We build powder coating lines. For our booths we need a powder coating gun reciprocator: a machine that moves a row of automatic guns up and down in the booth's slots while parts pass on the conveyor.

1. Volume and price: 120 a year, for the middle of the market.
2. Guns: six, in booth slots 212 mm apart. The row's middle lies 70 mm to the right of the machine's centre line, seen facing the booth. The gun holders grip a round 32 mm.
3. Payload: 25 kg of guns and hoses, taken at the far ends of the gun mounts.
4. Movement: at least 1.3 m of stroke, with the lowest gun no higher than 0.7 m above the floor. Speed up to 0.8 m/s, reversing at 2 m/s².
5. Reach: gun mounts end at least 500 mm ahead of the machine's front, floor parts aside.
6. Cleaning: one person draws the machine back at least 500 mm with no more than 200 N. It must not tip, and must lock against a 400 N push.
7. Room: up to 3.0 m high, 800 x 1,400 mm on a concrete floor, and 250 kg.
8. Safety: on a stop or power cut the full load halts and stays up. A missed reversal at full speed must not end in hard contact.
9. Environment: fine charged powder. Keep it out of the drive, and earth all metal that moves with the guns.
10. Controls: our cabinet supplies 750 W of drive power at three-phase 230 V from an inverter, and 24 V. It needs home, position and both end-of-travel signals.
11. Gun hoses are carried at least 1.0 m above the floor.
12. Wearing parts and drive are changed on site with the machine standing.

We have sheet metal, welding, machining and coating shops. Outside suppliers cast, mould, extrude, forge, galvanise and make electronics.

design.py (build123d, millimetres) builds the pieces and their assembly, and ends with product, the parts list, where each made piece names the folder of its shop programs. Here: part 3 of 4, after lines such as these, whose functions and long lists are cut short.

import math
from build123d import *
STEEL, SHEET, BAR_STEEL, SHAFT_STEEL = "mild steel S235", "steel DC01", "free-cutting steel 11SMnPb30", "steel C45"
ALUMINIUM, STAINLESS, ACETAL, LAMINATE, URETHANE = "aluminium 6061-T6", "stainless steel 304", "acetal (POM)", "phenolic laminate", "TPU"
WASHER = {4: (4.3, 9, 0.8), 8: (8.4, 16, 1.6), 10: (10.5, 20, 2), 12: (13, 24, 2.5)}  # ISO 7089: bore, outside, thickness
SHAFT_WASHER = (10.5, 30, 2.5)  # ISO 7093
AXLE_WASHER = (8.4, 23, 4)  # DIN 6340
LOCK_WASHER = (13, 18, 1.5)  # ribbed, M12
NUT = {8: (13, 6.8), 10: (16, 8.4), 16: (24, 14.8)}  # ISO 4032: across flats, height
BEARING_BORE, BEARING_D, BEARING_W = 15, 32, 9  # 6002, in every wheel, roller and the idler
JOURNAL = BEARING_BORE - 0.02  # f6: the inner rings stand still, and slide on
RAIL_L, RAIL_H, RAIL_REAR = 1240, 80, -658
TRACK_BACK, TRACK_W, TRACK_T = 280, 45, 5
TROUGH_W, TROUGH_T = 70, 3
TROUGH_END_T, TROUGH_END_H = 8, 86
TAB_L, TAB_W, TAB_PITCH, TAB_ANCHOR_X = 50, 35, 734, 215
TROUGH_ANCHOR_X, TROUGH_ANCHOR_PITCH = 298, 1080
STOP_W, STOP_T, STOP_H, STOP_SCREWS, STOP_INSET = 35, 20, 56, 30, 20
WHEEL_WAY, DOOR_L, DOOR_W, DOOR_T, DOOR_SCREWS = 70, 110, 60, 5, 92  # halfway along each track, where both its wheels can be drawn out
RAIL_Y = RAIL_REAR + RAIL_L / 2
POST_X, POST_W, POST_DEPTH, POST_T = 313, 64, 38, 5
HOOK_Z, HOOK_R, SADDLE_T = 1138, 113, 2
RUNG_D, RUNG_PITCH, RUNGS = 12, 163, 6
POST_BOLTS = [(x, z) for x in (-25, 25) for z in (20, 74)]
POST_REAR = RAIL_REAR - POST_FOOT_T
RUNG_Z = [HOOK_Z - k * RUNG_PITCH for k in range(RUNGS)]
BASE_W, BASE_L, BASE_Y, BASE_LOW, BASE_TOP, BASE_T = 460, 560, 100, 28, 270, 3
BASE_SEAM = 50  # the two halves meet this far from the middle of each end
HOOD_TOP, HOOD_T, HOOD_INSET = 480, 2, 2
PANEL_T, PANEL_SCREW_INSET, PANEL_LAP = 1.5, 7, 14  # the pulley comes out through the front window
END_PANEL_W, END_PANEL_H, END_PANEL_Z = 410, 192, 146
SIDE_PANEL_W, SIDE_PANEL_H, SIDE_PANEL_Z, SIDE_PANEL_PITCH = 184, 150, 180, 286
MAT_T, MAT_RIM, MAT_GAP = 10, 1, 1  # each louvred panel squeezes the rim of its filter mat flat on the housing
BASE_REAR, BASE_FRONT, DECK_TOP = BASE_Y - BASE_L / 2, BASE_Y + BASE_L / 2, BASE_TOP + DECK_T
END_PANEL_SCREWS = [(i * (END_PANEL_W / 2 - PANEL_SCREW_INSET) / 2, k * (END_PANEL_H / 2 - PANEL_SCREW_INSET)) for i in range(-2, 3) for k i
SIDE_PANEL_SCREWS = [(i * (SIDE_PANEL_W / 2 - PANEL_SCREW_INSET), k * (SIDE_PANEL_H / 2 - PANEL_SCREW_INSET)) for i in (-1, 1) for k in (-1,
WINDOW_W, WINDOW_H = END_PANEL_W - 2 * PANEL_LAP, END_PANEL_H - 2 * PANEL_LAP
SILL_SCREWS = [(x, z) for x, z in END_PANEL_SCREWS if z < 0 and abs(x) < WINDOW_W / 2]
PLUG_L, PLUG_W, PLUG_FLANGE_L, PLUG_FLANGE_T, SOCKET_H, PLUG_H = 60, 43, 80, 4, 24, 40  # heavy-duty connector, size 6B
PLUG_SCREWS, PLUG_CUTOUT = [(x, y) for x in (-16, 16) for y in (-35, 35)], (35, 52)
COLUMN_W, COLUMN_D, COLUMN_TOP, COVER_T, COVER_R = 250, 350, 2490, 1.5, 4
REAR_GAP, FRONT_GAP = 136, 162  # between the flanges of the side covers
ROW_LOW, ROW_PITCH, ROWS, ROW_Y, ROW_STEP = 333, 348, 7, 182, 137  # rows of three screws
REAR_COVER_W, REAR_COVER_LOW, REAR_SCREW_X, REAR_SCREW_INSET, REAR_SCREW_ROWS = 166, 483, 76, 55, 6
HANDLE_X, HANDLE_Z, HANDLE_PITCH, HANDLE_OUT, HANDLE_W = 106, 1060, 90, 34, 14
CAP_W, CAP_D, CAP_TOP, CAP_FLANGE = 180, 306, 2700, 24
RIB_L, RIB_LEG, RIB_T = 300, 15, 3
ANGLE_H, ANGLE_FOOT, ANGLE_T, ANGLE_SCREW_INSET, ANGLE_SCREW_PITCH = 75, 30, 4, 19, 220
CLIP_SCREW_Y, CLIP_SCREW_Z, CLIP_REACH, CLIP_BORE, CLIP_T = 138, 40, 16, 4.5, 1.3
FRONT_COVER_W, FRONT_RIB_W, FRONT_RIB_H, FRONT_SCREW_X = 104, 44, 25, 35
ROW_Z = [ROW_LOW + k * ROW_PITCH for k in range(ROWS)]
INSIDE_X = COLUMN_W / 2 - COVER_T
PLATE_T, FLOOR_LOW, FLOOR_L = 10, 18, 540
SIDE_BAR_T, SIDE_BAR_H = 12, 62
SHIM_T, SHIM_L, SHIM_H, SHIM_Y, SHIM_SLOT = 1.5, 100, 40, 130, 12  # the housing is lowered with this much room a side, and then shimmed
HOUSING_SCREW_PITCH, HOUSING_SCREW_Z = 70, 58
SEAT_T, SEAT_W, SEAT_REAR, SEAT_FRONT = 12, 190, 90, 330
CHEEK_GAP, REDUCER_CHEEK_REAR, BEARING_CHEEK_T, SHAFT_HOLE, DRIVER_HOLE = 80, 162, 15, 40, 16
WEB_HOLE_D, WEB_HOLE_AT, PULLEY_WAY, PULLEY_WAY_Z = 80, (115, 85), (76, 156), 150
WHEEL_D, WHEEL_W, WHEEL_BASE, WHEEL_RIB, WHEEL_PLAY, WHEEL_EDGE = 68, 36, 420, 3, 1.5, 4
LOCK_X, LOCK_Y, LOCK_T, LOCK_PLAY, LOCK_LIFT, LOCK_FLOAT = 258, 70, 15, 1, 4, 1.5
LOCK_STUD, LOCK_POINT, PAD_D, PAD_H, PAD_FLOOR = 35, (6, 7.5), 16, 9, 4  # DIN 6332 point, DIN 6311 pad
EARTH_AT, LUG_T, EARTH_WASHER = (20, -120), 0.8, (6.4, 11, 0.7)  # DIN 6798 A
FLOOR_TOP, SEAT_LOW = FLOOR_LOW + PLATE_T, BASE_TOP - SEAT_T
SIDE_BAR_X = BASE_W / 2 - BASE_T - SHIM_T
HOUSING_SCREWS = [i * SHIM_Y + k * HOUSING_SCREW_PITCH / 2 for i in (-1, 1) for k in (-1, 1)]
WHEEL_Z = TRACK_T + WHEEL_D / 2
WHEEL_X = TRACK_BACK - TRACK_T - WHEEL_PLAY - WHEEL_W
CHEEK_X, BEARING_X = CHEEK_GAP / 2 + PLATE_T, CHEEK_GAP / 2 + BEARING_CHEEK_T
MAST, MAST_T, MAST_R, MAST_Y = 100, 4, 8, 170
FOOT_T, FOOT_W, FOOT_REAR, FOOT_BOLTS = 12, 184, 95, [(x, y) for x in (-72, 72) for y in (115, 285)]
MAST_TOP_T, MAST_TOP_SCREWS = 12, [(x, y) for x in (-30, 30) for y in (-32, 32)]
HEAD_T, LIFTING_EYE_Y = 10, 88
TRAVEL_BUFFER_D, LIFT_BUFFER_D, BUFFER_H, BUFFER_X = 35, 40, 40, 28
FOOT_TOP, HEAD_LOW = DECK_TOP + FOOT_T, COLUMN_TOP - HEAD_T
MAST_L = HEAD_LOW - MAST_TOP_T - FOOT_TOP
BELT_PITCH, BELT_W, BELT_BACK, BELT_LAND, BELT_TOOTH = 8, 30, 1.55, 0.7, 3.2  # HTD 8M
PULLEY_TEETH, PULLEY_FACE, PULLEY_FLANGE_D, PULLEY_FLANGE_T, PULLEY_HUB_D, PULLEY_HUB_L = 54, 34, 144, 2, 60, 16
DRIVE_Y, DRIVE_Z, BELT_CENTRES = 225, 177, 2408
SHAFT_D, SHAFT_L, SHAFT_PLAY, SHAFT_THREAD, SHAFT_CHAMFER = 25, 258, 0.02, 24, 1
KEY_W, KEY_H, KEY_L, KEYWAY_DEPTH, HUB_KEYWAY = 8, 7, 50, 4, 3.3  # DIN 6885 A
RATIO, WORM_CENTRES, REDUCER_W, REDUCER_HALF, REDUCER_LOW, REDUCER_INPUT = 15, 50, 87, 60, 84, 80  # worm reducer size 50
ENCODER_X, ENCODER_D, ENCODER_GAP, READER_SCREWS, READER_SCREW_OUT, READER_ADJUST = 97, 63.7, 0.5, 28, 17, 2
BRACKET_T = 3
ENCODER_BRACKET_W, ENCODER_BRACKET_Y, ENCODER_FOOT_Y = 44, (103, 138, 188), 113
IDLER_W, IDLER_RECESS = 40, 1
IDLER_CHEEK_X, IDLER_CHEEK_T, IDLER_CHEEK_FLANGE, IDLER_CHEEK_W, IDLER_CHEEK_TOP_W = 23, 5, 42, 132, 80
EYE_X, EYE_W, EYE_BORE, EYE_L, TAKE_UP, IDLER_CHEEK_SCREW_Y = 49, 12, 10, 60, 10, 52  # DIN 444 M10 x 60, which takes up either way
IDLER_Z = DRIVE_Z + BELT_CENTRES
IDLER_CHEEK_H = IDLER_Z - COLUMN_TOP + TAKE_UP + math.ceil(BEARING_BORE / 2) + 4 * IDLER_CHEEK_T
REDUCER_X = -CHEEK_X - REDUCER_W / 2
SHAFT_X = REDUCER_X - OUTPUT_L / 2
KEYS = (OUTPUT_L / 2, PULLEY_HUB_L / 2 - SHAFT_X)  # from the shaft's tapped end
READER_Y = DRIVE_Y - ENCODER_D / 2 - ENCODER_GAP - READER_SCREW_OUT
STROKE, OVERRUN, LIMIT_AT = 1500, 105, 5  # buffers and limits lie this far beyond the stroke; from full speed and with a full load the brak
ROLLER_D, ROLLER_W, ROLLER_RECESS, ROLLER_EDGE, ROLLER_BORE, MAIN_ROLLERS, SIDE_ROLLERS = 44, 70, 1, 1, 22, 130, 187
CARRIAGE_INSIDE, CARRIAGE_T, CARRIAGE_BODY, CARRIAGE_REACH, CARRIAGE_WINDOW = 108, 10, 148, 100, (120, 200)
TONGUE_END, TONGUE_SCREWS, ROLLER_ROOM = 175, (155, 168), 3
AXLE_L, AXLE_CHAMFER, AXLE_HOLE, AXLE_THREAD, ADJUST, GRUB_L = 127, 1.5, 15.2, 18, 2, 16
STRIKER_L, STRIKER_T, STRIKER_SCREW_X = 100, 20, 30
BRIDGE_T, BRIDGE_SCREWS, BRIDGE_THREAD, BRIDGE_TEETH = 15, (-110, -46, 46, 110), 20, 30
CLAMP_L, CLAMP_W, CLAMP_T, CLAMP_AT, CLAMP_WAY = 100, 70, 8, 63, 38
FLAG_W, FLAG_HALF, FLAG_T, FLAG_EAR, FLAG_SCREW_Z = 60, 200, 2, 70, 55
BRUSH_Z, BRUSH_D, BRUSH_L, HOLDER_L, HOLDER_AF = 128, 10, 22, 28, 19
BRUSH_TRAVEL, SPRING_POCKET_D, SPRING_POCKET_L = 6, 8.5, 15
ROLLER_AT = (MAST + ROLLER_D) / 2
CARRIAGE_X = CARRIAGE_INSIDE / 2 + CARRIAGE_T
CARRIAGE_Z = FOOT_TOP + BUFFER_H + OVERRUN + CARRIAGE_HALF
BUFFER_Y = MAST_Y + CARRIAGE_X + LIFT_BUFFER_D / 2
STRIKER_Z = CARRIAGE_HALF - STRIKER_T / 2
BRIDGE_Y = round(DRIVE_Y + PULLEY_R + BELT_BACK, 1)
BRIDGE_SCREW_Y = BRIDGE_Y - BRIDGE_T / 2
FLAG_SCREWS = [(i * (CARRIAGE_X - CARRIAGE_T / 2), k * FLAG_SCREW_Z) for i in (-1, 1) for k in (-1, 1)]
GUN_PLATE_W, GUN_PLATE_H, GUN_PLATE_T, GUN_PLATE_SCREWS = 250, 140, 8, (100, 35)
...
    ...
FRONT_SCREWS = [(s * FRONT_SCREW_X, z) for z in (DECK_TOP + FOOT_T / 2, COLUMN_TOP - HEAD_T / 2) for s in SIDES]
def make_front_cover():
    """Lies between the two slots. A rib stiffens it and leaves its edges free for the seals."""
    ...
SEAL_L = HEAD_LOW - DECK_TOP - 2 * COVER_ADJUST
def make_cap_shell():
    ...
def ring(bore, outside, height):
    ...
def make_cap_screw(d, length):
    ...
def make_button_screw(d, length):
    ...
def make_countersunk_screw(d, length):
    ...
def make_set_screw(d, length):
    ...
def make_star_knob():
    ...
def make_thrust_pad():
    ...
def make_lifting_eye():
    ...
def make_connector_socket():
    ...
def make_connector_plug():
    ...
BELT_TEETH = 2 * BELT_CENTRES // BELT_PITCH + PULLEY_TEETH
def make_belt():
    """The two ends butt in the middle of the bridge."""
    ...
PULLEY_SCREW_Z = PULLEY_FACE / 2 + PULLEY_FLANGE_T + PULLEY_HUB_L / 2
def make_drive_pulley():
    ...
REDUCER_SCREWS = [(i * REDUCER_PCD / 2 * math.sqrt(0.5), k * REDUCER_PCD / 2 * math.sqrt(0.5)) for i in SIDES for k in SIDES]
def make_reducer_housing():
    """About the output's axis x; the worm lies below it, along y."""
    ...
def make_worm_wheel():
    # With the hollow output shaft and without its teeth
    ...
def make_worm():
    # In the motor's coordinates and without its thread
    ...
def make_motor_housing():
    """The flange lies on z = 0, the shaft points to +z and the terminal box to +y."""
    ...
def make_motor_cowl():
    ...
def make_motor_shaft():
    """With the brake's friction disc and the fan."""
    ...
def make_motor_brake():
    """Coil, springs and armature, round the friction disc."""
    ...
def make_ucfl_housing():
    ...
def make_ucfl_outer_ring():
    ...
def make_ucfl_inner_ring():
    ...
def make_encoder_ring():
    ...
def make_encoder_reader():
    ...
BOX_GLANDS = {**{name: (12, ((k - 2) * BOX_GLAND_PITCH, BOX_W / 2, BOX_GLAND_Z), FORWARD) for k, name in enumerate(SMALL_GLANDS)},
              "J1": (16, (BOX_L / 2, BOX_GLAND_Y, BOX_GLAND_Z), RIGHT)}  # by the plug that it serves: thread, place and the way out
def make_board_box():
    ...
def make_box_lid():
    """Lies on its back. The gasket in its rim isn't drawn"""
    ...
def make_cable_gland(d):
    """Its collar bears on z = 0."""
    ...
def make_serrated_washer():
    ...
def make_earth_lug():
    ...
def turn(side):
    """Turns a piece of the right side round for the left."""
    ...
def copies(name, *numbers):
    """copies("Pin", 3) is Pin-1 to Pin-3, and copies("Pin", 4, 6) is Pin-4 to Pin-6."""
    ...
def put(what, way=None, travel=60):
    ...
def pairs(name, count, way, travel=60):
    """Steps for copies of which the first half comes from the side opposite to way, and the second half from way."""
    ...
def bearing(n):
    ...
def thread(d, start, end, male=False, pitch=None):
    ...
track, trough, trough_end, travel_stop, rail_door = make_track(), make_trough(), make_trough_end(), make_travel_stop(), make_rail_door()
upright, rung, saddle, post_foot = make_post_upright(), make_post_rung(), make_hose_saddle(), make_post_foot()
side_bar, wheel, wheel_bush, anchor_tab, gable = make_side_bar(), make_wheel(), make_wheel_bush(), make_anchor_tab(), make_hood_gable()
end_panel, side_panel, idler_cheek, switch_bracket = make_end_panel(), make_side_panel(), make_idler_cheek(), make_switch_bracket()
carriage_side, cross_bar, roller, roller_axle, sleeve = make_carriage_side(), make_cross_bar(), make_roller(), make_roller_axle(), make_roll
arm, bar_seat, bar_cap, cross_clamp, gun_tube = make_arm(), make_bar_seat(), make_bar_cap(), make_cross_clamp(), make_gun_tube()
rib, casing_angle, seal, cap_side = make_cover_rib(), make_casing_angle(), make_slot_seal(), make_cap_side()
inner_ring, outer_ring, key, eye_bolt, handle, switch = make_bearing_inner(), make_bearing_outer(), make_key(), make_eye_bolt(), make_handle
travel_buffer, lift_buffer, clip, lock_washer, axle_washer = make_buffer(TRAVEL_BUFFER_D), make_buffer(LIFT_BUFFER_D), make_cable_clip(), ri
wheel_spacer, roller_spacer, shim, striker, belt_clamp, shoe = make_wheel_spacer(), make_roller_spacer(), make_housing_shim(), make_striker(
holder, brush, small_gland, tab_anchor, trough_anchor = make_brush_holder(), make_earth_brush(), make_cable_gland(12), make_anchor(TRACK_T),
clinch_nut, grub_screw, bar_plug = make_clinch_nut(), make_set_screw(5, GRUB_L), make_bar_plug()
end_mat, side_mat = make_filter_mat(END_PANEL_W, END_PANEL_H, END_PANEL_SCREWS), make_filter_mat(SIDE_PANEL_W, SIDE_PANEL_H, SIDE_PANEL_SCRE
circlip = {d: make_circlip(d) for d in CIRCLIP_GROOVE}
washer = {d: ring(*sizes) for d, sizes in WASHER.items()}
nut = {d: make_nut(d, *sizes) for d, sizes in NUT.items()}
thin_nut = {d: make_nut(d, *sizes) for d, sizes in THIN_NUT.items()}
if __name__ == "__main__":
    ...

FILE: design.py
    # Screws of the wheels, the stops, the drive, the head and all that rides on the carriage are set with medium thread locker.
    SCREWS = {  # name: standard, thread, length
        "Stop screw": ("ISO7380", 8, 50), "Post screw": ("ISO7380", 8, 20), "Wheel screw": ("ISO4762", 10, 50), "Housing screw": ("ISO7380", 6, 16),
        "Box screw": ("ISO4762", 5, 12), "Panel screw": ("ISO7380", 4, 8), "Connector screw": ("ISO4762", 4, 8), "Reducer screw": ("ISO4762", 8, 20),
        "Shaft screw": ("ISO4762", 10, 20), "Flange screw": ("ISO4762", 12, 30), "Bracket screw": ("ISO4762", 5, 10), "Reader screw": ("ISO4762", 3, 14),
        "Board screw": ("ISO4762", 3, 6), "Earth screw": ("ISO4762", 6, 10), "Mast screw": ("ISO4762", 12, 30), "Head screw": ("ISO10642", 8, 20),
        "Cheek screw": ("ISO4762", 8, 16), "Angle screw": ("ISO4762", 4, 8), "Axle screw": ("ISO4762", 8, 20), "Cross bar screw": ("ISO4762", 6, 25),
        "Bridge screw": ("ISO4762", 8, 25), "Belt clamp screw": ("ISO4762", 6, 20), "Arm screw": ("ISO4762", 8, 16), "Long arm screw": ("ISO4762", 8, 30),
        "Gun plate screw": ("ISO7380", 8, 30), "Bar cap screw": ("ISO4762", 8, 40), "Tube clamp screw": ("ISO4762", TUBE_SCREW, 35), "Bar clamp screw": ("ISO4762", BAR_SCREW, 30),
        "Cover screw": ("ISO7380", 4, 6), "Front cover screw": ("ISO7380", 4, 8), "Rear cover screw": ("ISO7380", 4, 6), "Clip screw": ("ISO7380", 4, 6),
        "Handle screw": ("ISO4762", 5, 10), "Cap screw": ("ISO7380", 5, 10), "Pulley set screw": ("ISO4026", 8, 12), "Encoder set screw": ("ISO4026", 4, 6),
        "Lid screw": ("ISO4762", 4, 25), "Striker screw": ("ISO4762", 8, 50), "Flag screw": ("ISO4762", 5, 12), "Shoe screw": ("ISO10642", 3, 8),
        "Door screw": ("ISO7380", 5, 10),
    }
    heads = {"ISO4762": make_cap_screw, "ISO7380": make_button_screw, "ISO10642": make_countersunk_screw, "ISO4026": make_set_screw}
    screw = {name: heads[standard](d, length) for name, (standard, d, length) in SCREWS.items()}

    # Places: left before right, rear before front, lower before upper
    stops = [(i, k, i * (TRACK_BACK - TRACK_T - STOP_W / 2), RAIL_Y + k * (RAIL_L / 2 - STOP_INSET)) for i in SIDES for k in SIDES]
    stop_screws = [(i, y, WHEEL_Z + s * STOP_SCREWS / 2) for i, k, x, y in stops for s in SIDES]
    wheels = [facing((i * WHEEL_X, BASE_Y + k * WHEEL_BASE / 2, WHEEL_Z), (i, 0, 0)) for i in SIDES for k in SIDES]
    rollers = [facing((0, MAST_Y + i * ROLLER_AT, CARRIAGE_Z + k * MAIN_ROLLERS), RIGHT) for i in SIDES for k in SIDES]
    rollers += [facing((i * ROLLER_AT, MAST_Y, CARRIAGE_Z + k * SIDE_ROLLERS), FORWARD) for i in SIDES for k in SIDES]
    axle_ends = [place * Rot(0 if s > 0 else 180, 0, 0) for place in rollers for s in SIDES]
    idler_axis = facing((0, DRIVE_Y, IDLER_Z), RIGHT)
    idler_ends = [idler_axis * Rot(0 if s > 0 else 180, 0, 0) for s in SIDES]
    bearings = [place * Pos(0, 0, z) for place in wheels for z in (WHEEL_SEAT - BEARING_W, WHEEL_SEAT + WHEEL_RIB)]
    bearings += [end * Pos(0, 0, ROLLER_W / 2 - ROLLER_SEAT) for end in axle_ends] + [end * Pos(0, 0, IDLER_W / 2 - IDLER_SEAT) for end in idler_ends]
    drive = facing((0, DRIVE_Y, DRIVE_Z), RIGHT, FORWARD)  # z along the shaft, x toward its keys
    encoder = drive * Pos(0, 0, ENCODER_X) * Rot(0, 0, 180)
    flange = drive * Pos(0, 0, BEARING_X) * Rot(0, 0, 90)
    motor = facing((REDUCER_X, DRIVE_Y - REDUCER_INPUT, DRIVE_Z - WORM_CENTRES), FORWARD, UP)  # its terminal box opens toward the right rear panel
    connector = Pos(0, 0, BASE_TOP) * HOOD_SLOPE.location
    end_panels = [facing((0, BASE_Y + s * BASE_L / 2, END_PANEL_Z), (0, s, 0), (-s, 0, 0)) for s in SIDES]
    side_panels = [facing((i * BASE_W / 2, BASE_Y + k * SIDE_PANEL_PITCH / 2, SIDE_PANEL_Z), (i, 0, 0), (0, i, 0)) for i in SIDES for k in SIDES]
    panel_screws = [place * Pos(x, y) for places, screws in ((end_panels, END_PANEL_SCREWS), (side_panels, SIDE_PANEL_SCREWS)) for place in places for x, y in screws]
    base_nuts = [place * Pos(0, 0, -BASE_T) * Rot(180, 0, 0) for place in panel_screws] + [connector * Pos(x, y, -HOOD_T) * Rot(180, 0, 0) for x, y in PLUG_SCREWS]
    earth = Pos(*EARTH_AT, FLOOR_TOP)
    box = Pos(*BOX_AT, FLOOR_TOP) * Rot(0, 0, 90)
    board = box * Pos(0, 0, BOX_WALL + BOX_BOSS_H)
    box_glands = {name: box * facing(point, way) for name, (d, point, way) in BOX_GLANDS.items()}
    brushes = [facing((s * CARRIAGE_X, MAST_Y, CARRIAGE_Z + BRUSH_Z), (s, 0, 0)) for s in SIDES]
    bridge = facing((0, BRIDGE_Y, CARRIAGE_Z), FORWARD, UP)
    arms = [Pos(s * CARRIAGE_X, 0, BAR_Z) * Rot(0, 0 if s > 0 else 180, 0) for s in SIDES]
    cover_screws = [facing((s * (COLUMN_W / 2 + WASHER[4][2] * (z == ROW_Z[-1])), y, z), (s, 0, 0)) for s in SIDES for z in ROW_Z for y in ROW_YS]
    slot_edges = [(s * FRONT_GAP / 2, s) for s in SIDES] + [(s * FRONT_COVER_W / 2, -s) for s in SIDES]  # x, and the side that the sheet lies on
    clips = [facing((INSIDE_X - ANGLE_T, ROW_Y - CLIP_SCREW_Y, z), LEFT) for z in (DECK_TOP + CLIP_SCREW_Z, HEAD_LOW - CLIP_SCREW_Z)]
    bar_seats, bar_caps = [[facing((s * GUN_PLATE_SCREWS[0], BAR_Y, BAR_Z), LEFT, way) for s in SIDES] for way in (DOWN, UP)]
    ends = [(DECK_TOP, Rot(0, 0, 0), UP), (HEAD_LOW, Rot(0, 180, 0), DOWN)]  # the deck and the head plate, as the faces that things stand on
    flag_y = MAST_Y - CARRIAGE_REACH
    switch_face = flag_y - FLAG_T - SWITCH_GAP
    switches = [(-SWITCH_X, CARRIAGE_Z - FLAG_HALF), (SWITCH_X, CARRIAGE_Z - FLAG_HALF - LIMIT_AT), (SWITCH_X, CARRIAGE_Z + FLAG_HALF + STROKE + LIMIT_AT)]
    cheek_top = COLUMN_TOP + IDLER_CHEEK_H
    crossings = [Pos(x, BAR_Y, BAR_Z) for x in GUN_XS]
    grub_at = ROLLER_AT + JOURNAL / 2 + GRUB_L

    assembly = Compound(children=[
        *[Pos(s * TRACK_BACK, RAIL_Y, RAIL_H / 2) * turn(-s) * track for s in SIDES],  # Track
        *[Pos(s * TRACK_BACK, RAIL_Y + TROUGH_END_T / 2, 0) * turn(s) * trough for s in SIDES],  # Trough
        *[Pos(s * TRACK_BACK, RAIL_REAR + TROUGH_END_T / 2, 0) * turn(s) * trough_end for s in SIDES],  # Trough end
        *[Pos(i * (TRACK_BACK - TRACK_W), RAIL_Y + k * TAB_PITCH / 2, 0) * turn(i) * anchor_tab for i in SIDES for k in SIDES],  # Anchor tab
        *[facing((s * TRACK_BACK, RAIL_Y, WHEEL_Z), (s, 0, 0)) * rail_door for s in SIDES],  # Rail door
        *[facing((s * (TRACK_BACK + DOOR_T), RAIL_Y + k * DOOR_SCREWS / 2, WHEEL_Z), (s, 0, 0)) * screw["Door screw"] for s in SIDES for k in SIDES],  # Door screw
        *[Pos(i * TAB_ANCHOR_X, RAIL_Y + k * TAB_PITCH / 2, TRACK_T) * tab_anchor for i in SIDES for k in SIDES],  # Tab anchor
        *[Pos(i * TROUGH_ANCHOR_X, RAIL_Y + (TROUGH_END_T + k * TROUGH_ANCHOR_PITCH) / 2, TROUGH_T) * trough_anchor for i in SIDES for k in SIDES],  # Trough anchor
        *[Pos(x, y, WHEEL_Z) * travel_stop for i, k, x, y in stops],  # Travel stop
        *[facing((i * (TRACK_BACK - TRACK_T - STOP_W), y, z), (-i, 0, 0)) * screw["Stop screw"] for i, y, z in stop_screws],  # Stop screw
        *[facing((i * TRACK_BACK, y, z), (i, 0, 0)) * nut[8] for i, y, z in stop_screws],  # Stop nut
        *[facing((x, y - k * STOP_T / 2, WHEEL_Z), (0, -k, 0)) * travel_buffer for i, k, x, y in stops],  # Travel buffer

        *[Pos(i * POST_X + k * (POST_W - POST_T) / 2, POST_REAR, 0) * upright for i in SIDES for k in SIDES],  # Post upright
        *[facing((s * POST_X, POST_REAR + POST_DEPTH / 2, z), RIGHT) * rung for s in SIDES for z in RUNG_Z],  # Post rung
        *[Pos(s * POST_X, POST_REAR + HOOK_R, HOOK_Z) * saddle for s in SIDES],  # Hose saddle
        *[Pos(s * POST_X, RAIL_REAR, 0) * post_foot for s in SIDES],  # Post foot
        *[facing((s * POST_X + x, POST_REAR, z), BACK) * screw["Post screw"] for s in SIDES for x, z in POST_BOLTS],  # Post screw

        Pos(0, BASE_Y, FLOOR_LOW) * make_floor_plate(),  # Floor plate-1
        *[Pos(s * (SIDE_BAR_X - SIDE_BAR_T / 2), BASE_Y, FLOOR_LOW) * side_bar for s in SIDES],  # Side bar
        Pos(-CHEEK_X, DRIVE_Y, DRIVE_Z) * make_reducer_cheek(),  # Reducer cheek-1
        Pos(CHEEK_GAP / 2, DRIVE_Y, DRIVE_Z) * make_bearing_cheek(),  # Bearing cheek-1
        Pos(0, SEAT_FRONT, FLOOR_TOP) * make_front_web(),  # Front web-1
        Pos(0, SEAT_REAR + PLATE_T, FLOOR_TOP) * make_rear_web(),  # Rear web-1
        Pos(0, 0, SEAT_LOW) * make_mast_seat(),  # Mast seat-1
        *[place * wheel for place in wheels],  # Wheel
        *[place * Pos(0, 0, SIDE_BAR_X - WHEEL_X) * wheel_bush for place in wheels],  # Wheel bush
        *[place * Pos(0, 0, WHEEL_SEAT) * wheel_spacer for place in wheels],  # Wheel spacer
        *[place * Pos(0, 0, SIDE_BAR_X - WHEEL_X + BUSH_L) * washer[10] for place in wheels],  # Wheel washer
        *[place * Pos(0, 0, SIDE_BAR_X - WHEEL_X + BUSH_L + WASHER[10][2]) * screw["Wheel screw"] for place in wheels],  # Wheel screw
        *[place * inner_ring for place in bearings],  # Bearing inner ring
        *[place * outer_ring for place in bearings],  # Bearing outer ring

        Pos(REDUCER_X, DRIVE_Y, DRIVE_Z) * make_reducer_housing(),  # Reducer housing-1
        drive * Pos(0, 0, REDUCER_X) * make_worm_wheel(),  # Worm wheel-1
        motor * make_worm(),  # Worm-1
        motor * make_motor_housing(),  # Motor housing-1
        motor * make_motor_shaft(),  # Motor shaft-1
        motor * make_motor_brake(),  # Motor brake-1
        motor * make_motor_cowl(),  # Motor cowl-1
        *[facing((-CHEEK_GAP / 2, DRIVE_Y + y, DRIVE_Z + z), RIGHT) * screw["Reducer screw"] for y, z in REDUCER_SCREWS],  # Reducer screw
        drive * Pos(0, 0, SHAFT_X) * make_drive_shaft(),  # Drive shaft-1
        *[drive * facing((SHAFT_D / 2 - KEYWAY_DEPTH, 0, SHAFT_X + z), RIGHT, UP) * key for z in KEYS],  # Key
        drive * facing((0, 0, SHAFT_X), DOWN) * ring(*SHAFT_WASHER),  # Shaft washer-1
        drive * facing((0, 0, SHAFT_X - SHAFT_WASHER[2]), DOWN) * screw["Shaft screw"],  # Shaft screw-1
        drive * make_drive_pulley(),  # Drive pulley-1
        drive * facing((SHAFT_D / 2 - KEYWAY_DEPTH + KEY_H + SCREWS["Pulley set screw"][2], 0, PULLEY_SCREW_Z), RIGHT) * screw["Pulley set screw"],  # Pulley set screw-1
        flange * make_ucfl_housing(),  # Flange bearing housing-1
        flange * make_ucfl_outer_ring(),  # Flange bearing outer ring-1
        flange * make_ucfl_inner_ring(),  # Flange bearing inner ring-1
        *[drive * Pos(0, s * UCFL_E / 2, BEARING_X + UCFL_G) * washer[12] for s in SIDES],  # Flange washer
        *[drive * Pos(0, s * UCFL_E / 2, BEARING_X + UCFL_G + WASHER[12][2]) * screw["Flange screw"] for s in SIDES],  # Flange screw
        encoder * make_encoder_ring(),  # Encoder ring-1
        encoder * facing((-SHAFT_D / 2 - SCREWS["Encoder set screw"][2], 0, 14), LEFT) * screw["Encoder set screw"],  # Encoder set screw-1
        encoder * make_encoder_reader(),  # Encoder reader-1
        Pos(BEARING_X, 0, DRIVE_Z) * make_encoder_bracket(),  # Encoder bracket-1
        *[facing((BEARING_X + BRACKET_T, ENCODER_FOOT_Y, DRIVE_Z + s * READER_SCREWS / 2), RIGHT) * screw["Bracket screw"] for s in SIDES],  # Bracket screw
        *[facing((ENCODER_X + 10, READER_Y, DRIVE_Z + s * READER_SCREWS / 2), RIGHT) * screw["Reader screw"] for s in SIDES],  # Reader screw
        box * make_board_box(),  # Board box-1
        *[box * Pos(x, 0, BOX_WALL) * screw["Box screw"] for x in BOX_SCREWS],  # Box screw
        *[box_glands[name] * small_gland for name in SMALL_GLANDS],  # Small gland
        box_glands["J1"] * make_cable_gland(16),  # Large gland-1
        board * make_adapter_board(),  # Adapter board-1
        *[board * Pos(x, y, BOARD_T) * screw["Board screw"] for x, y in BOARD_HOLES],  # Board screw
        box * Pos(0, 0, BOX_H + LID_H) * Rot(180, 0, 0) * make_box_lid(),  # Box lid-1
        *[box * Pos(x, y, BOX_H + LID_H) * screw["Lid screw"] for x, y in LID_SCREWS],  # Lid screw
        earth * make_earth_lug(),  # Earth lug-1
        earth * Pos(0, 0, LUG_T) * make_serrated_washer(),  # Earth washer-1
        earth * Pos(0, 0, LUG_T + EARTH_WASHER[2]) * screw["Earth screw"],  # Earth screw-1

        Pos(0, BASE_Y, 0) * turn(-1) * make_left_housing(),  # Left housing-1
        Pos(0, BASE_Y, 0) * make_right_housing(),  # Right housing-1
        Pos(0, 0, BASE_TOP) * make_hood(),  # Hood-1
        *[Pos(s * COLUMN_W / 2, -HOOD_T / 2, BASE_TOP) * turn(s) * gable for s in SIDES],  # Hood gable
        *[place * clinch_nut for place in base_nuts],  # Base nut
        *[facing((s * BASE_W / 2, BASE_Y + y, HOUSING_SCREW_Z), (s, 0, 0)) * screw["Housing screw"] for s in SIDES for y in HOUSING_SCREWS],  # Housing screw
        *[Pos(i * (SIDE_BAR_X + SHIM_T / 2), BASE_Y + k * SHIM_Y, HOUSING_SCREW_Z) * shim for i in SIDES for k in SIDES],  # Housing shim
        Pos(0, LOCK_Y, 0) * make_lock_block(),  # Lock block-1
        Pos(LOCK_X, LOCK_Y, RAIL_H + PAD_FLOOR + LOCK_STUD) * make_star_knob(),  # Lock knob-1
        Pos(LOCK_X, LOCK_Y, RAIL_H) * make_thrust_pad(),  # Lock pad-1
        end_panels[0] * make_sill(),  # Sill-1
        *[place * Pos(0, 0, MAT_RIM) * end_panel for place in end_panels],  # End panel
        *[place * Pos(0, 0, MAT_RIM) * side_panel for place in side_panels],  # Side panel
        *[place * end_mat for place in end_panels],  # End mat
        *[place * side_mat for place in side_panels],  # Side mat
        *[place * Pos(0, 0, MAT_RIM + PANEL_T) * screw["Panel screw"] for place in panel_screws],  # Panel screw
        connector * make_connector_socket(),  # Connector socket-1
        connector * make_connector_plug(),  # Connector plug-1
        *[connector * Pos(x, y, PLUG_FLANGE_T) * screw["Connector screw"] for x, y in PLUG_SCREWS],  # Connector screw
        Pos(0, 0, BASE_TOP) * make_deck(),  # Deck-1

        Pos(0, 0, DECK_TOP) * make_mast_foot(),  # Mast foot-1
        Pos(0, MAST_Y, FOOT_TOP) * make_mast(),  # Mast-1
        Pos(0, MAST_Y, FOOT_TOP + MAST_L) * make_mast_top(),  # Mast top-1
        *[Pos(x, y, FOOT_TOP) * lock_washer for x, y in FOOT_BOLTS],  # Mast washer
        *[Pos(x, y, FOOT_TOP + LOCK_WASHER[2]) * screw["Mast screw"] for x, y in FOOT_BOLTS],  # Mast screw
        Pos(0, 0, HEAD_LOW) * make_head_plate(),  # Head plate-1
        *[Pos(x, MAST_Y + y, COLUMN_TOP) * screw["Head screw"] for x, y in MAST_TOP_SCREWS],  # Head screw
        Pos(0, LIFTING_EYE_Y, COLUMN_TOP) * make_lifting_eye(),  # Lifting eye-1
        facing((0, LIFTING_EYE_Y, HEAD_LOW), DOWN) * nut[16],  # Lifting eye nut-1
        *[facing((s * BUFFER_X, BUFFER_Y, z), way) * lift_buffer for z, way in ((FOOT_TOP, UP), (HEAD_LOW, DOWN)) for s in SIDES],  # Lift buffer
        *[Pos(0, SWITCH_BRACKET_Y, z) * over * switch_bracket for z, over, way in ends],  # Switch bracket
        *[facing((x, switch_face, z), FORWARD) * switch for x, z in switches],  # Proximity switch
        *[facing((x, y, z), way) * thin_nut[12] for x, z in switches for y, way in ((SWITCH_BRACKET_Y - BRACKET_T, BACK), (SWITCH_BRACKET_Y, FORWARD))],  # Switch nut
        *[Pos(0, ROW_Y, z) * over * turn(s * way[2]) * Pos(INSIDE_X, 0, 0) * casing_angle for z, over, way in ends for s in SIDES],  # Casing angle
        *[facing((x, y, z + way[2] * t), way) * screw["Angle screw"] for z, over, way in ends for t, places in ((ANGLE_T, ANGLE_SCREWS), (BRACKET_T, SWITCH_BRACKET_SCREWS)) for x, y in places],  # Angle screw
        *[place * clip for place in clips],  # Cable clip
        *[place * Pos(0, 0, 2 * CLIP_T) * screw["Clip screw"] for place in clips],  # Clip screw
        *[Pos(s * IDLER_CHEEK_X, DRIVE_Y, COLUMN_TOP) * turn(s) * idler_cheek for s in SIDES],  # Idler cheek
        *[Pos(x, y, COLUMN_TOP + IDLER_CHEEK_T) * washer[8] for x, y in IDLER_CHEEK_SCREWS],  # Cheek washer
        *[Pos(x, y, COLUMN_TOP + IDLER_CHEEK_T + WASHER[8][2]) * screw["Cheek screw"] for x, y in IDLER_CHEEK_SCREWS],  # Cheek screw
        idler_axis * Pos(0, 0, -IDLER_W / 2) * make_idler(),  # Idler-1
        idler_axis * make_idler_spindle(),  # Idler spindle-1
        idler_axis * Pos(0, 0, -IDLER_RIB / 2) * make_idler_spacer(),  # Idler spacer-1
        *[end * Pos(0, 0, SPINDLE_GROOVES[0][1] + 0.05) * circlip[BEARING_BORE] for end in idler_ends],  # Idler circlip
        *[end * Pos(0, 0, SPINDLE_GROOVES[1][1] + 0.05) * circlip[EYE_BORE] for end in idler_ends],  # Eye circlip
        *[facing((s * EYE_X, DRIVE_Y, IDLER_Z), DOWN) * eye_bolt for s in SIDES],  # Tension bolt
        *[Pos(s * EYE_X, DRIVE_Y, cheek_top) * washer[10] for s in SIDES],  # Tension washer
        *[Pos(s * EYE_X, DRIVE_Y, cheek_top + WASHER[10][2]) * nut[10] for s in SIDES],  # Tension nut
        *[Pos(s * EYE_X, DRIVE_Y, cheek_top + WASHER[10][2] + NUT[10][1]) * thin_nut[10] for s in SIDES],  # Tension lock nut
        Pos(0, DRIVE_Y, DRIVE_Z) * make_belt(),  # Belt-1

        *[Pos(s * (CARRIAGE_X - CARRIAGE_T / 2), MAST_Y, CARRIAGE_Z) * carriage_side for s in SIDES],  # Carriage side
        *[Pos(0, MAST_Y + i * (CARRIAGE_X - CARRIAGE_T / 2), CARRIAGE_Z) * Rot(0 if k > 0 else 180, 0, 0) * cross_bar for i in SIDES for k in SIDES],  # Cross bar
        *[facing((s * (CARRIAGE_X - CARRIAGE_T / 2), MAST_Y + i * CARRIAGE_X, CARRIAGE_Z + k * z), (0, i, 0)) * screw["Cross bar screw"] for i in SIDES for k in SIDES for s in SIDES for z in TONGUE_SCREWS],  # Cross bar screw
        *[place * Pos(0, 0, -ROLLER_W / 2) * roller for place in rollers],  # Roller
        *[place * roller_axle for place in rollers],  # Roller axle
        *[place * Pos(0, 0, -ROLLER_RIB / 2) * roller_spacer for place in rollers],  # Roller spacer
        *[end * facing((0, 0, CARRIAGE_INSIDE / 2), DOWN) * sleeve for end in axle_ends],  # Roller sleeve
        *[end * Pos(0, 0, CARRIAGE_X) * axle_washer for end in axle_ends],  # Axle washer
        *[end * Pos(0, 0, CARRIAGE_X + AXLE_WASHER[2]) * screw["Axle screw"] for end in axle_ends],  # Axle screw
        *[facing((s * (CARRIAGE_X - CARRIAGE_T / 2), MAST_Y + grub_at, CARRIAGE_Z + k * MAIN_ROLLERS), FORWARD) * grub_screw for s in SIDES for k in SIDES],  # Grub screw
        *[facing((grub_at, MAST_Y + s * (CARRIAGE_X - CARRIAGE_T / 2), CARRIAGE_Z + k * SIDE_ROLLERS), RIGHT) * grub_screw for s in SIDES for k in SIDES],  # Grub screw
        *[Pos(0, BUFFER_Y, CARRIAGE_Z + k * STRIKER_Z) * striker for k in SIDES],  # Striker
        *[facing((s * STRIKER_SCREW_X, BUFFER_Y + LIFT_BUFFER_D / 2, CARRIAGE_Z + k * STRIKER_Z), FORWARD) * screw["Striker screw"] for k in SIDES for s in SIDES],  # Striker screw
        Pos(0, flag_y, CARRIAGE_Z) * make_switch_flag(),  # Switch flag-1
        *[facing((x, flag_y - FLAG_T, CARRIAGE_Z + z), BACK) * screw["Flag screw"] for x, z in FLAG_SCREWS],  # Flag screw
        *[place * holder for place in brushes],  # Brush holder
        *[place * Pos(0, 0, MAST / 2 - CARRIAGE_X) * brush for place in brushes],  # Earth brush
        bridge * make_belt_bridge(),  # Belt bridge-1
        *[facing((s * CARRIAGE_X, BRIDGE_SCREW_Y, CARRIAGE_Z + z), (s, 0, 0)) * screw["Bridge screw"] for s in SIDES for z in BRIDGE_SCREWS[2:]],  # Bridge screw
        *[bridge * Pos(s * CLAMP_AT, 0, 0) * belt_clamp for s in SIDES],  # Belt clamp
        *[bridge * Pos(x, y, CLAMP_T) * screw["Belt clamp screw"] for x, y in BRIDGE_THREADS],  # Belt clamp screw
        *[place * arm for place in arms],  # Arm
        *[place * Pos(ARM_T / 2, SHOE_REAR, 0) * shoe for place in arms],  # Arm shoe
        *[place * facing(((ARM_T + SHOE_T) / 2, y, z), RIGHT) * screw["Shoe screw"] for place in arms for y, z in SHOE_SCREWS],  # Shoe screw
        *[facing((s * (CARRIAGE_X + ARM_T), y, CARRIAGE_Z + z), (s, 0, 0)) * screw["Arm screw"] for s in SIDES for y, z in ARM_SCREWS],  # Arm screw
        *[facing((s * (CARRIAGE_X + ARM_T), BRIDGE_SCREW_Y, CARRIAGE_Z + z), (s, 0, 0)) * screw["Long arm screw"] for s in SIDES for z in BRIDGE_SCREWS[:2]],  # Long arm screw
        Pos(0, GUN_PLATE_Y, BAR_Z) * make_gun_plate(),  # Gun plate-1
        *[facing((x, GUN_PLATE_Y - ARM_T, BAR_Z + z), BACK) * screw["Gun plate screw"] for x, z in GUN_PLATE_BOLTS],  # Gun plate screw
        *[place * bar_seat for place in bar_seats],  # Bar seat
        *[place * bar_cap for place in bar_caps],  # Bar cap
        *[place * facing((x, BAR_CLAMP_GAP / 2 + BAR_CLAMP_T, z), FORWARD) * screw["Bar cap screw"] for place in bar_caps for x, z in BAR_CAP_SCREWS],  # Bar cap screw
        facing((BAR_X - BAR_L / 2, BAR_Y, BAR_Z), RIGHT) * make_gun_bar(),  # Gun bar-1
        *[facing((BAR_X + s * BAR_L / 2, BAR_Y, BAR_Z), (s, 0, 0)) * bar_plug for s in SIDES],  # Bar plug
        *[place * cross_clamp for place in crossings],  # Cross clamp
        *[place * Pos(*TUBE_SCREW_AT, CROSS_CLAMP_BOX[1][2]) * screw["Tube clamp screw"] for place in crossings],  # Tube clamp screw
        *[place * facing((*BAR_SCREW_AT, CROSS_CLAMP_BOX[0][2]), DOWN) * screw["Bar clamp screw"] for place in crossings],  # Bar clamp screw
        *[facing((x, TUBE_REAR, BAR_Z + TUBE_RISE), FORWARD) * gun_tube for x in GUN_XS],  # Gun tube

        Pos(0, 0, 0) * make_left_cover(),  # Left cover-1
        Pos(0, 0, 0) * make_right_cover(),  # Right cover-1
        *[facing((s * INSIDE_X, ROW_Y, z - (RIB_LEG + RIB_T) / 2), (0, s, 0), (-s, 0, 0)) * rib for s in SIDES for z in ROW_Z[1:-1]],  # Cover rib
        *[place * screw["Cover screw"] for place in cover_screws],  # Cover screw
        *[facing((s * COLUMN_W / 2, y, ROW_Z[-1]), (s, 0, 0)) * washer[4] for s in SIDES for y in ROW_YS],  # Cover washer
        *[facing((s * REAR_SCREW_X, COVER_T, z), FORWARD) * clinch_nut for s in SIDES for z in REAR_SCREW_Z],  # Clinch nut
        *[facing((s * HANDLE_X, 0, HANDLE_Z), BACK) * handle for s in SIDES],  # Handle
        *[facing((s * HANDLE_X, COVER_T, HANDLE_Z + k * HANDLE_PITCH / 2), FORWARD) * screw["Handle screw"] for s in SIDES for k in SIDES],  # Handle screw
        *[Pos(x, COLUMN_D - COVER_T / 2, (DECK_TOP + HEAD_LOW) / 2) * Rot(0, 0 if s > 0 else 180, 0) * Pos(0, 0, -SEAL_L / 2) * seal for x, s in slot_edges],  # Slot seal
        Pos(0, COLUMN_D, 0) * make_front_cover(),  # Front cover-1
        *[facing((x, COLUMN_D, z), FORWARD) * washer[4] for x, z in FRONT_SCREWS],  # Cover washer
        *[facing((x, COLUMN_D + WASHER[4][2], z), FORWARD) * screw["Front cover screw"] for x, z in FRONT_SCREWS],  # Front cover screw
        Pos(0, 0, REAR_COVER_LOW + REAR_COVER_H / 2) * make_rear_cover(),  # Rear cover-1
        *[facing((s * REAR_SCREW_X, -COVER_T, z), BACK) * screw["Rear cover screw"] for z in REAR_SCREW_Z for s in SIDES],  # Rear cover screw
        Pos(0, COLUMN_D / 2, COLUMN_TOP) * make_cap_shell(),  # Cap shell-1
        *[Pos(s * CAP_W / 2, COLUMN_D / 2, COLUMN_TOP) * turn(s) * cap_side for s in SIDES],  # Cap side
        *[Pos(x, y, COLUMN_TOP + COVER_T) * screw["Cap screw"] for x, y in CAP_SCREW_PLACES],  # Cap screw
    ])

    WHITE, ORANGE, BLACK, GREY, ZINC = "#eceeee paint", "#ee5a1c paint", "#161616 paint", "#3c3e40 paint", "zinc steel"
    made = {
        (STEEL, BLACK): ["Track", "Trough", "Trough end", "Anchor tab", "Rail door", "Travel stop", "Post upright", "Post rung", "Hose saddle", "Post foot", "Floor plate", "Side bar",
                         "Reducer cheek", "Bearing cheek", "Front web", "Rear web", "Mast seat", "Lock block", "Head plate"],
        (STEEL, GREY): ["Deck"],
        (STEEL, ORANGE): ["Arm"],
        (STEEL, ZINC): ["Mast", "Mast foot", "Mast top", "Idler cheek", "Encoder bracket", "Switch bracket", "Cross bar", "Cover rib", "Casing angle"],
        (SHEET, ZINC): ["Housing shim", "Switch flag"],
        (SHEET, WHITE): ["Left housing", "Right housing", "Sill", "Hood", "Hood gable", "Left cover", "Right cover"],
        (SHEET, ORANGE): ["End panel", "Side panel", "Front cover", "Rear cover", "Cap shell", "Cap side"],
        (BAR_STEEL, ZINC): ["Wheel bush", "Wheel spacer", "Roller sleeve", "Roller spacer", "Idler spacer"],
        (SHAFT_STEEL, "bright steel"): ["Drive shaft", "Idler spindle", "Roller axle"],
        (ALUMINIUM, "aluminium"): ["Idler", "Carriage side", "Striker", "Belt bridge", "Belt clamp", "Bar seat", "Bar cap", "Cross clamp"],
        (ALUMINIUM, ORANGE): ["Gun plate"],
        (STAINLESS, "chrome"): ["Gun bar"],
        (ACETAL, "white plastic"): ["Wheel", "Roller", "Arm shoe"],
        (LAMINATE, "#d9952a plastic"): ["Gun tube"],
        (URETHANE, "black rubber"): ["Slot seal"],
        ("FR4", "green"): ["Adapter board"],
    }
    GEARMOTOR = "worm gear reducer size 50, 15:1, hollow output 25, with IEC 80 B14 motor 0.75 kW 1400 rpm 230/400 V 3.3 A, thermal protector, and spring brake 10 N m 24 V 25 W"
    FLANGE_BEARING = "oval flanged bearing unit UCFL205, shaft 25, bolts 99 apart"
    ENCODER = "magnetic encoder ring and reader 64, bore 25, 25600 steps, 24 V"
    CONNECTOR = "heavy-duty connector size 6B, 24 pins and earth, 10 A 250 V, IP65"
    EARTH_BRUSH = f"earthing brush, graphite 10 mm, pressed by a spring of 4 N with {BRUSH_TRAVEL} mm of travel, in a brass holder M16"

    def bought(name, material, finish, grams, *threads):
        return {"bought": name, "material": material, "finish": finish, "grams": grams, **({"threads": threads} if threads else {})}

    pieces = {
        **{name: {"folder": name.lower().replace(" ", "_"), "material": material, "finish": finish} for (material, finish), names in made.items() for name in names},
        **{name: {"bought": f"{standard} M{d}x{length}", "finish": ZINC} for name, (standard, d, length) in SCREWS.items()},
        **{name: {"bought": standard} for name, standard in {
            "Grub screw": f"ISO4026 M5x{GRUB_L}", "Cover washer": "ISO7089 M4", "Wheel washer": "ISO7089 M10", "Tension washer": "ISO7089 M10", "Flange washer": "ISO7089 M12",
            "Cheek washer": "ISO7089 M8", "Stop nut": "ISO4032 M8", "Base nut": "CLINCH M4", "Tension nut": "ISO4032 M10", "Tension lock nut": "ISO4035 M10",
            "Lifting eye nut": "ISO4032 M16", "Switch nut": "ISO4035 M12x1", "Clinch nut": "CLINCH M4", "Bearing inner ring": "BEARING 6002", "Bearing outer ring": "BEARING 6002"}.items()},
        "Reducer housing": bought(GEARMOTOR, "aluminium", "#3d6ea5 paint", 2200, *[thread(8, (REDUCER_W / 2, y, z), (REDUCER_W / 2 - 14, y, z)) for y, z in REDUCER_SCREWS]),
        "Worm wheel": bought(GEARMOTOR, "phosphor bronze", "bronze", 950),
        "Worm": bought(GEARMOTOR, "steel", "bright steel", 400),
        "Motor housing": bought(GEARMOTOR, "aluminium", "#3d6ea5 paint", 8360),

        "Motor shaft": bought(GEARMOTOR, "steel C45", "bright steel", 1100),
        "Motor brake": bought(GEARMOTOR, "steel", ZINC, 2600),
        "Motor cowl": bought(GEARMOTOR, "mild steel", "#3d6ea5 paint", 450),
        "Drive pulley": bought("timing pulley HTD 8M, 54 teeth, 30 mm belt, bore 25, keyway, four holes of 16 on 85", "aluminium 6061", "aluminium", 1420,
                               thread(8, (PULLEY_HUB_D / 2, 0, PULLEY_SCREW_Z), (SHAFT_D / 2 + HUB_KEYWAY, 0, PULLEY_SCREW_Z))),
        "Belt": {**bought(f"timing belt HTD 8M, 30 wide, polyurethane with steel cords, open, {BELT_TEETH * BELT_PITCH} long", "rubber", "black rubber", 1050), "flexible": True},
        "Flange bearing housing": bought(FLANGE_BEARING, "cast iron", "green paint", 430),
        "Flange bearing outer ring": bought(FLANGE_BEARING, "bearing steel 100Cr6 with rubber seals", "bright steel", 105),
        "Flange bearing inner ring": bought(FLANGE_BEARING, "bearing steel 100Cr6", "bright steel", 86),
        "Encoder ring": bought(ENCODER, "mild steel S235", "blackened steel", 254, thread(4, (-19.5, 0, 14), (-SHAFT_D / 2, 0, 14))),
        "Encoder reader": bought(ENCODER, "zinc", "zinc", 32),
        "Key": bought(f"parallel key DIN6885 A {KEY_W} x {KEY_H} x {KEY_L}, steel C45", "steel C45", "bright steel", 21),
        "Shaft washer": bought("large washer ISO 7093 10.5 x 30 x 2.5", "steel", ZINC, 12),
        "Axle washer": bought("heavy washer DIN 6340 8.4 x 23 x 4", "steel", ZINC, 11),
        "Idler circlip": {**bought("shaft circlip DIN 471 15 x 1, groove 14.3 x 1.1", "spring steel", "blackened steel", 0.7), "flexible": True},
        "Eye circlip": {**bought("shaft circlip DIN 471 10 x 1, groove 9.6 x 1.1", "spring steel", "blackened steel", 0.4), "flexible": True},
        "Tension bolt": bought("eye bolt DIN 444 B M10 x 60, 8.8", "steel", ZINC, 55, thread(10, (0, 0, -14), (0, 0, -EYE_L), male=True)),
        "Lifting eye": bought("eye bolt DIN580 M16, 700 kg, steel C15E, zinc-plated", "steel", ZINC, 273, thread(16, (0, 0, 0), (0, 0, -27), male=True)),
        **{name: bought(f"rubber buffer {d} x {BUFFER_H}, one M8 stud", "rubber", "black rubber", grams, thread(8, (0, 0, 0), (0, 0, -10), male=True))
           for name, d, grams in (("Lift buffer", LIFT_BUFFER_D, 80), ("Travel buffer", TRAVEL_BUFFER_D, 62))},
        **{name: bought("concrete screw anchor, thread 10, hexagon flange head 8.4 high", "steel", ZINC, 17) for name in ("Tab anchor", "Trough anchor")},
        "Lock knob": bought(f"star knob 40 with M8 x {LOCK_STUD} stud and thrust point DIN 6332", "steel", "black plastic", 35, thread(8, (0, 0, 0), (0, 0, LOCK_POINT[1] - LOCK_STUD), male=True)),
        "Lock pad": bought("thrust pad DIN 6311 S 16, with snap ring", "steel", "blackened steel", 9),
        "Mast washer": bought("ribbed lock washer 13 x 18 x 1.5", "spring steel", ZINC, 1.4),
        "Cable clip": bought("P-clip for 4.5 mm cable, hole 4.5", "PA6", "black plastic", 0.7),
        "Handle": bought("bridge handle 90, M5 inserts", "PA6-GF30", "black plastic", 32, *[thread(5, (0, s * HANDLE_PITCH / 2, 0), (0, s * HANDLE_PITCH / 2, 12)) for s in SIDES]),
        "Connector socket": bought(CONNECTOR, "aluminium", "#8d9092 paint", 150),
        "Connector plug": bought(CONNECTOR, "aluminium", "#8d9092 paint", 190),
        "Proximity switch": bought(f"inductive proximity switch M12 x {SWITCH_L}, 4 mm, 24 V, PNP, normally closed, with cable", "brass", "chrome", 30, thread(12, (0, 0, -1), (0, 0, -SWITCH_L), male=True, pitch=1)),
        "Board box": bought("die-cast box 160 x 100 x 60 with lugs and four M3 bosses, IP66, tapped for six glands", "aluminium", "#8d9092 paint", 460,
                            *[thread(3, (x, y, BOX_WALL + BOX_BOSS_H), (x, y, BOX_WALL)) for x, y in BOARD_HOLES],
                            *[thread(4, (x, y, BOX_H), (x, y, BOX_H - LID_THREAD)) for x, y in LID_SCREWS],
                            *[thread(d, point, tuple(Vector(point) - Vector(way) * BOX_WALL), pitch=1.5) for d, point, way in BOX_GLANDS.values()]),
        "Box lid": bought("die-cast lid 160 x 100 with gasket, IP66", "aluminium", "#8d9092 paint", 235),
        **{name: bought(f"cable gland M{d} x 1.5, for cables to {CABLE_GLANDS[d][0]} mm, IP68", "brass", "chrome", grams, thread(d, (0, 0, 0), (0, 0, -GLAND_THREAD), male=True, pitch=1.5))
           for name, d, grams in (("Small gland", 12, 13), ("Large gland", 16, 22))},
        "Brush holder": bought(EARTH_BRUSH, "brass", "brass", 48, thread(16, (0, 0, 0), (0, 0, -CARRIAGE_T), male=True)),
        "Earth brush": bought(EARTH_BRUSH, "graphite", "#2a2a2a paint", 3),
        "Bar plug": bought(f"ribbed end plug for round tube {BAR_D} x {BAR_WALL}", "TPE", "black plastic", 2.6),
        "Earth washer": bought("serrated lock washer DIN 6798 A 6.4", "spring steel", ZINC, 0.3),
        "Earth lug": bought("ring terminal M6, 1.5 to 2.5 mm2", "copper", "tin", 1.5),
        **{name: bought(f"polyester filter mat {w} x {h} x {MAT_T}, 250 g/m2, with punched rim", "polyester", "white plastic", grams)
           for name, w, h, grams in (("End mat", END_PANEL_W, END_PANEL_H, 20), ("Side mat", SIDE_PANEL_W, SIDE_PANEL_H, 7))},
    }
    pieces["Cover screw"]["finish"] = "grey paint"
    pieces["Rear cover screw"]["finish"] = pieces["Front cover screw"]["finish"] = ORANGE

    def outward(place):
        return tuple(round(v) for v in Plane(place).z_dir)

    def inward(place):
        return tuple(-v for v in outward(place))

    across = [(1, LEFT, RIGHT), (2, RIGHT, LEFT)]  # number of the side, the way out and the way in
    gearmotor = ["Reducer housing-1", "Worm wheel-1", "Worm-1", "Motor housing-1", "Motor shaft-1", "Motor brake-1", "Motor cowl-1"]
    uphill = tuple(HOOD_SLOPE.z_dir)
    nut_rows = {}  # the base's clinch nuts, by the sheet that they sit in and the side that they come from
    for n, place in enumerate(base_nuts, 1):
        x, y, z = place.position
        in_sill = y < BASE_Y and abs(x) < WINDOW_W / 2 and z < END_PANEL_Z
        host = "Hood-1" if z > BASE_TOP else "Sill-1" if in_sill else "Right housing-1" if x > math.copysign(BASE_SEAM, BASE_Y - y) else "Left housing-1"
        nut_rows.setdefault((host, tuple(round(v, 4) + 0.0 for v in Plane(place).z_dir)), []).append(f"Base nut-{n}")

    sill_screws = [f"Panel screw-{END_PANEL_SCREWS.index(place) + 1}" for place in SILL_SCREWS]

    groups = {
        **{f"rail {n}": [put(f"Track-{n}"), put(f"Trough-{n}", out), put(f"Trough end-{n}", BACK), put(copies("Anchor tab", 2 * n - 1, 2 * n), inside),
                         {"put": [f"Rail door-{n}"], "path": [tuple(12 * v for v in out), (0, 0, 100)]}, put(copies("Door screw", 2 * n - 1, 2 * n), out, 40)] for n, out, inside in across},
        **{f"post {n}": [put(f"Post upright-{2 * n - 1}"), put(copies("Post rung", RUNGS * (n - 1) + 1, RUNGS * n), RIGHT), put(f"Hose saddle-{n}", RIGHT),
                         put(f"Post upright-{2 * n}", RIGHT), put(f"Post foot-{n}", BACK)] for n in (1, 2)},
        **{f"stop {n}": [put(f"Travel stop-{n}"), put(f"Travel buffer-{n}", (0, -k, 0), 20)] for n, (i, k, x, y) in enumerate(stops, 1)},
        "chassis": [put("Floor plate-1"), *pairs("Side bar", 2, RIGHT), put(["Reducer cheek-1", "Bearing cheek-1"], UP), put(["Front web-1", "Rear web-1"], UP, 250), put("Mast seat-1", UP)],
        **{f"wheel {n}": [put(f"Wheel-{n}"), put(bearing(2 * n - 1), inward(place)), put(f"Wheel bush-{n}", inward(place)), put(f"Wheel spacer-{n}", outward(place)),
                          put(bearing(2 * n), outward(place))] for n, place in enumerate(wheels, 1)},
        "shaft": [put("Drive shaft-1"), put(copies("Key", 2), FORWARD, 20)],
        **{name: [put(host), *[put(nuts, way, 20) for (seat, way), nuts in nut_rows.items() if seat == host]]
           for name, host in (("left wall", "Left housing-1"), ("right wall", "Right housing-1"), ("hood", "Hood-1"), ("sill", "Sill-1"))},
        "rear panel": [put("End panel-1"), put("End mat-1", FORWARD), put("@sill", FORWARD), put(sill_screws, BACK)],
        "housing": [put("@left wall"), put("@right wall", UP, 260), put("@hood", UP), put(copies("Hood gable", 2), FORWARD)],
        "lock": [put("Lock block-1"), put("Lock knob-1", UP), {"put": ["Lock pad-1"], "path": [(0, 0, PAD_FLOOR - PAD_H), (0, 40, 0)]}],
        "box": [put("Board box-1"), put(copies("Small gland", len(SMALL_GLANDS)), LEFT), put("Large gland-1", FORWARD), put("Adapter board-1", UP), put(copies("Board screw", 4), UP)],
        "mast": [put("Mast foot-1"), put("Mast-1", UP), put("Mast top-1", UP)],
        **{f"roller {n}": [put(f"Roller-{n}"), put(bearing(2 * n + 7), inward(place)), put(f"Roller spacer-{n}", outward(place), 80), put(bearing(2 * n + 8), outward(place)),
                           put(f"Roller sleeve-{2 * n - 1}", inward(place)), put(f"Roller sleeve-{2 * n}", outward(place))] for n, place in enumerate(rollers, 1)},
        "carriage": [
            put("Carriage side-1"), put("Belt bridge-1", RIGHT), put("Carriage side-2", RIGHT), *pairs("Bridge screw", 4, RIGHT),
            *[step for n in (1, 2, 3, 4) for step in (put(f"@roller {n}", DOWN if n % 2 else UP, 80), put(f"Roller axle-{n}", RIGHT, 140))],
            *pairs("Cross bar", 4, FORWARD, 80), *pairs("Cross bar screw", 16, FORWARD),
            *[step for n in (5, 6, 7, 8) for step in (put(f"@roller {n}", DOWN if n % 2 else UP, 80), put(f"Roller axle-{n}", BACK, 140))],
            *[put(copies(name, first, first + 7)[k::2], outward(axle_ends[first - 1 + k])) for name in ("Axle washer", "Axle screw") for first in (1, 9) for k in (0, 1)],
            put(copies("Grub screw", 4), FORWARD), put(copies("Grub screw", 5, 8), RIGHT), put(copies("Striker", 2), FORWARD), put(copies("Striker screw", 4), FORWARD),
            put("Switch flag-1", BACK), put(copies("Flag screw", 4), BACK)],
        **{f"arm {n}": [put(f"Arm-{n}"), put(f"Arm shoe-{n}", BACK, 280), put(copies("Shoe screw", 2 * n - 1, 2 * n), out)] for n, out, _ in across},
        "head": [
            put("Head plate-1"), put("Lifting eye-1", UP), put("Lifting eye nut-1", DOWN), put(copies("Lift buffer", 3, 4), DOWN),
            put([*copies("Casing angle", 3, 4), "Switch bracket-2"], DOWN), put(copies("Angle screw", 7, 12), DOWN, 130),
            put("Proximity switch-3", BACK), put("Switch nut-5", BACK), put("Switch nut-6", FORWARD), put("Cable clip-2", LEFT, 30), put("Clip screw-2", LEFT, 30)],
        "idler": [put("Idler-1"), put(bearing(25), LEFT), put("Idler spindle-1", RIGHT, 120), put("Idler spacer-1", RIGHT, 80), put(bearing(26), RIGHT), *pairs("Idler circlip", 2, RIGHT)],
        **{f"tensioner {n}": [put(f"Idler cheek-{n}"), {"put": [f"Tension bolt-{n}"], "path": [(0, 0, -EYE_L), tuple(60 * v for v in out)]},
                              *[put(f"{name}-{n}", UP) for name in ("Tension washer", "Tension nut", "Tension lock nut")]] for n, out, _ in across},
        **{f"side {n}": [put(cover), put(copies("Clinch nut", 6 * n - 5, 6 * n), FORWARD, 20), put(f"Handle-{n}", BACK), put(copies("Handle screw", 2 * n - 1, 2 * n), FORWARD, 20),
                         put(copies("Cover rib", 5 * n - 4, 5 * n), inside), put(copies("Cover screw", 21 * n - 17, 21 * n - 3), out), put(f"Slot seal-{n}", inside)]
           for (n, out, inside), cover in zip(across, ("Left cover-1", "Right cover-1"))},
        "cap": [put("Cap shell-1"), *pairs("Cap side", 2, RIGHT)],
        "front": [put("Front cover-1"), put("Slot seal-3", LEFT), put("Slot seal-4", RIGHT)],
        "column": [
            put("@chassis"), *[put(f"@wheel {n}", outward(place)) for n, place in enumerate(wheels, 1)], *pairs("Wheel washer", 4, RIGHT), *pairs("Wheel screw", 4, RIGHT),
            {"put": gearmotor, "path": [(-10, 0, 0), (0, -480, 0)]}, put(copies("Reducer screw", 4), RIGHT, 150),
            {"put": ["Drive pulley-1"], "path": [(0, 0, PULLEY_WAY_Z - DRIVE_Z), (0, 260, 0)]}, put("@shaft", RIGHT, 320), put("Shaft washer-1", LEFT), put("Shaft screw-1", LEFT), put("Pulley set screw-1", FORWARD, 120),
            put([f"Flange bearing {part}-1" for part in ("housing", "outer ring", "inner ring")], RIGHT, 100), put(copies("Flange washer", 2), RIGHT), put(copies("Flange screw", 2), RIGHT),
            put("Encoder bracket-1", RIGHT, 100), put(copies("Bracket screw", 2), RIGHT), put(["Encoder ring-1", "Encoder reader-1"], RIGHT), put(copies("Reader screw", 2), RIGHT), put("Encoder set screw-1", FORWARD, 20),
            put("@box", UP, 250), put(copies("Box screw", 2), UP, 80), put("Box lid-1", UP), put(copies("Lid screw", 4), UP), *[put(f"Earth {part}-1", UP) for part in ("lug", "washer", "screw")],
            put("@lock", UP), put("@housing", UP, 300), put(copies("Housing shim", 4), UP), *pairs("Housing screw", 8, RIGHT),
            put("Deck-1", UP, 250), put("@mast", UP, 250), put(copies("Mast washer", 4), UP), put(copies("Mast screw", 4), UP), put(copies("Lift buffer", 2), UP),
            put([*copies("Casing angle", 2), "Switch bracket-1"], UP), put(copies("Angle screw", 6), UP, 130), put("Cable clip-1", LEFT, 30), put("Clip screw-1", LEFT, 30),
            {"put": copies("Proximity switch", 2), "path": [(0, 28, 0), (0, 0, 200)]},
            *[{"put": copies("Switch nut", 4)[k::2], "path": [(0, y, 0), (0, 0, 200)]} for k, y in enumerate((-28, 28))],
            put("@carriage", UP, 2200), *[put([f"Brush holder-{n}", f"Earth brush-{n}"], out) for n, out, _ in across], put("@head", UP, 150), put(copies("Head screw", 4), UP),
            put("@idler", UP), *[put(f"@tensioner {n}", out, 120) for n, out, _ in across], put(copies("Cheek washer", 4), UP, 130), put(copies("Cheek screw", 4), UP, 130), *pairs("Eye circlip", 2, RIGHT),
            {"put": ["Belt-1"], "in_place": "threaded"}, put(copies("Belt clamp", 2), FORWARD), put(copies("Belt clamp screw", 8), FORWARD),
            *[put(f"@arm {n}", out, 100) for n, out, _ in across], *pairs("Arm screw", 6, RIGHT), *pairs("Long arm screw", 4, RIGHT),
            *[step for n, out, _ in across for step in (put(f"@side {n}", out, 120), put(copies("Cover washer", 3 * n - 2, 3 * n), out),
                                                        put(copies("Cover screw", 21 * n - 20, 21 * n - 18) + copies("Cover screw", 21 * n - 2, 21 * n), out))],
            put("@front", FORWARD, 200), put(copies("Cover washer", 7, 10), FORWARD), put(copies("Front cover screw", 4), FORWARD),
            put("Rear cover-1", BACK), put(copies("Rear cover screw", 12), BACK),
            put("@cap", UP, 220), put(copies("Cap screw", 4), UP, 220), put(["Connector socket-1", "Connector plug-1"], uphill), put(copies("Connector screw", 4), uphill, 80),
            put("@rear panel", BACK), put([copy for copy in copies("Panel screw", 12) if copy not in sill_screws], BACK), put("End mat-2", FORWARD), put("End panel-2", FORWARD), put(copies("Panel screw", 13, 24), FORWARD),
            *pairs("Side mat", 4, RIGHT), *pairs("Side panel", 4, RIGHT), put(copies("Panel screw", 25, 32), LEFT), put(copies("Panel screw", 33, 40), RIGHT)],
        **{f"gun holder {n}": [put(f"Cross clamp-{n}"), put(f"Gun tube-{n}", FORWARD, 130), put(f"Tube clamp screw-{n}", UP)] for n in range(1, GUNS + 1)},
    }
    groups["gun row"] = [put("Gun bar-1"), *[put(f"@gun holder {n}", LEFT, BAR_L) for n in range(GUNS, 0, -1)],
                         put(copies("Bar clamp screw", GUNS), DOWN), *pairs("Bar plug", 2, RIGHT)]
    gun_steps = [put("Gun plate-1", FORWARD), put(copies("Bar seat", 2), FORWARD), put(copies("Gun plate screw", 4), BACK), put("@gun row", FORWARD, 150),
                 put(copies("Bar cap", 2), FORWARD), put(copies("Bar cap screw", 8), FORWARD)]
    groups["column"] += gun_steps
    site_steps = [put("@rail 1"), put("@rail 2", UP, 100), put(copies("Tab anchor", 4) + copies("Trough anchor", 4), UP, 100), put("@column", FORWARD, 850),
                  *[put(f"@stop {n}", (0, k, 0), 100) for n, (i, k, x, y) in enumerate(stops, 1)], *pairs("Stop screw", 8, LEFT), *pairs("Stop nut", 8, RIGHT, 20),
                  put("@post 1", BACK), put("@post 2", BACK), put(copies("Post screw", 8), BACK)]

    def members(steps):
        return [copy for step in steps for name in step["put"] for copy in (members(groups[name[1:]]) if name[0] == "@" else [name])]

    def outer_rings(first):
        return copies("Bearing outer ring", first, first + 1)
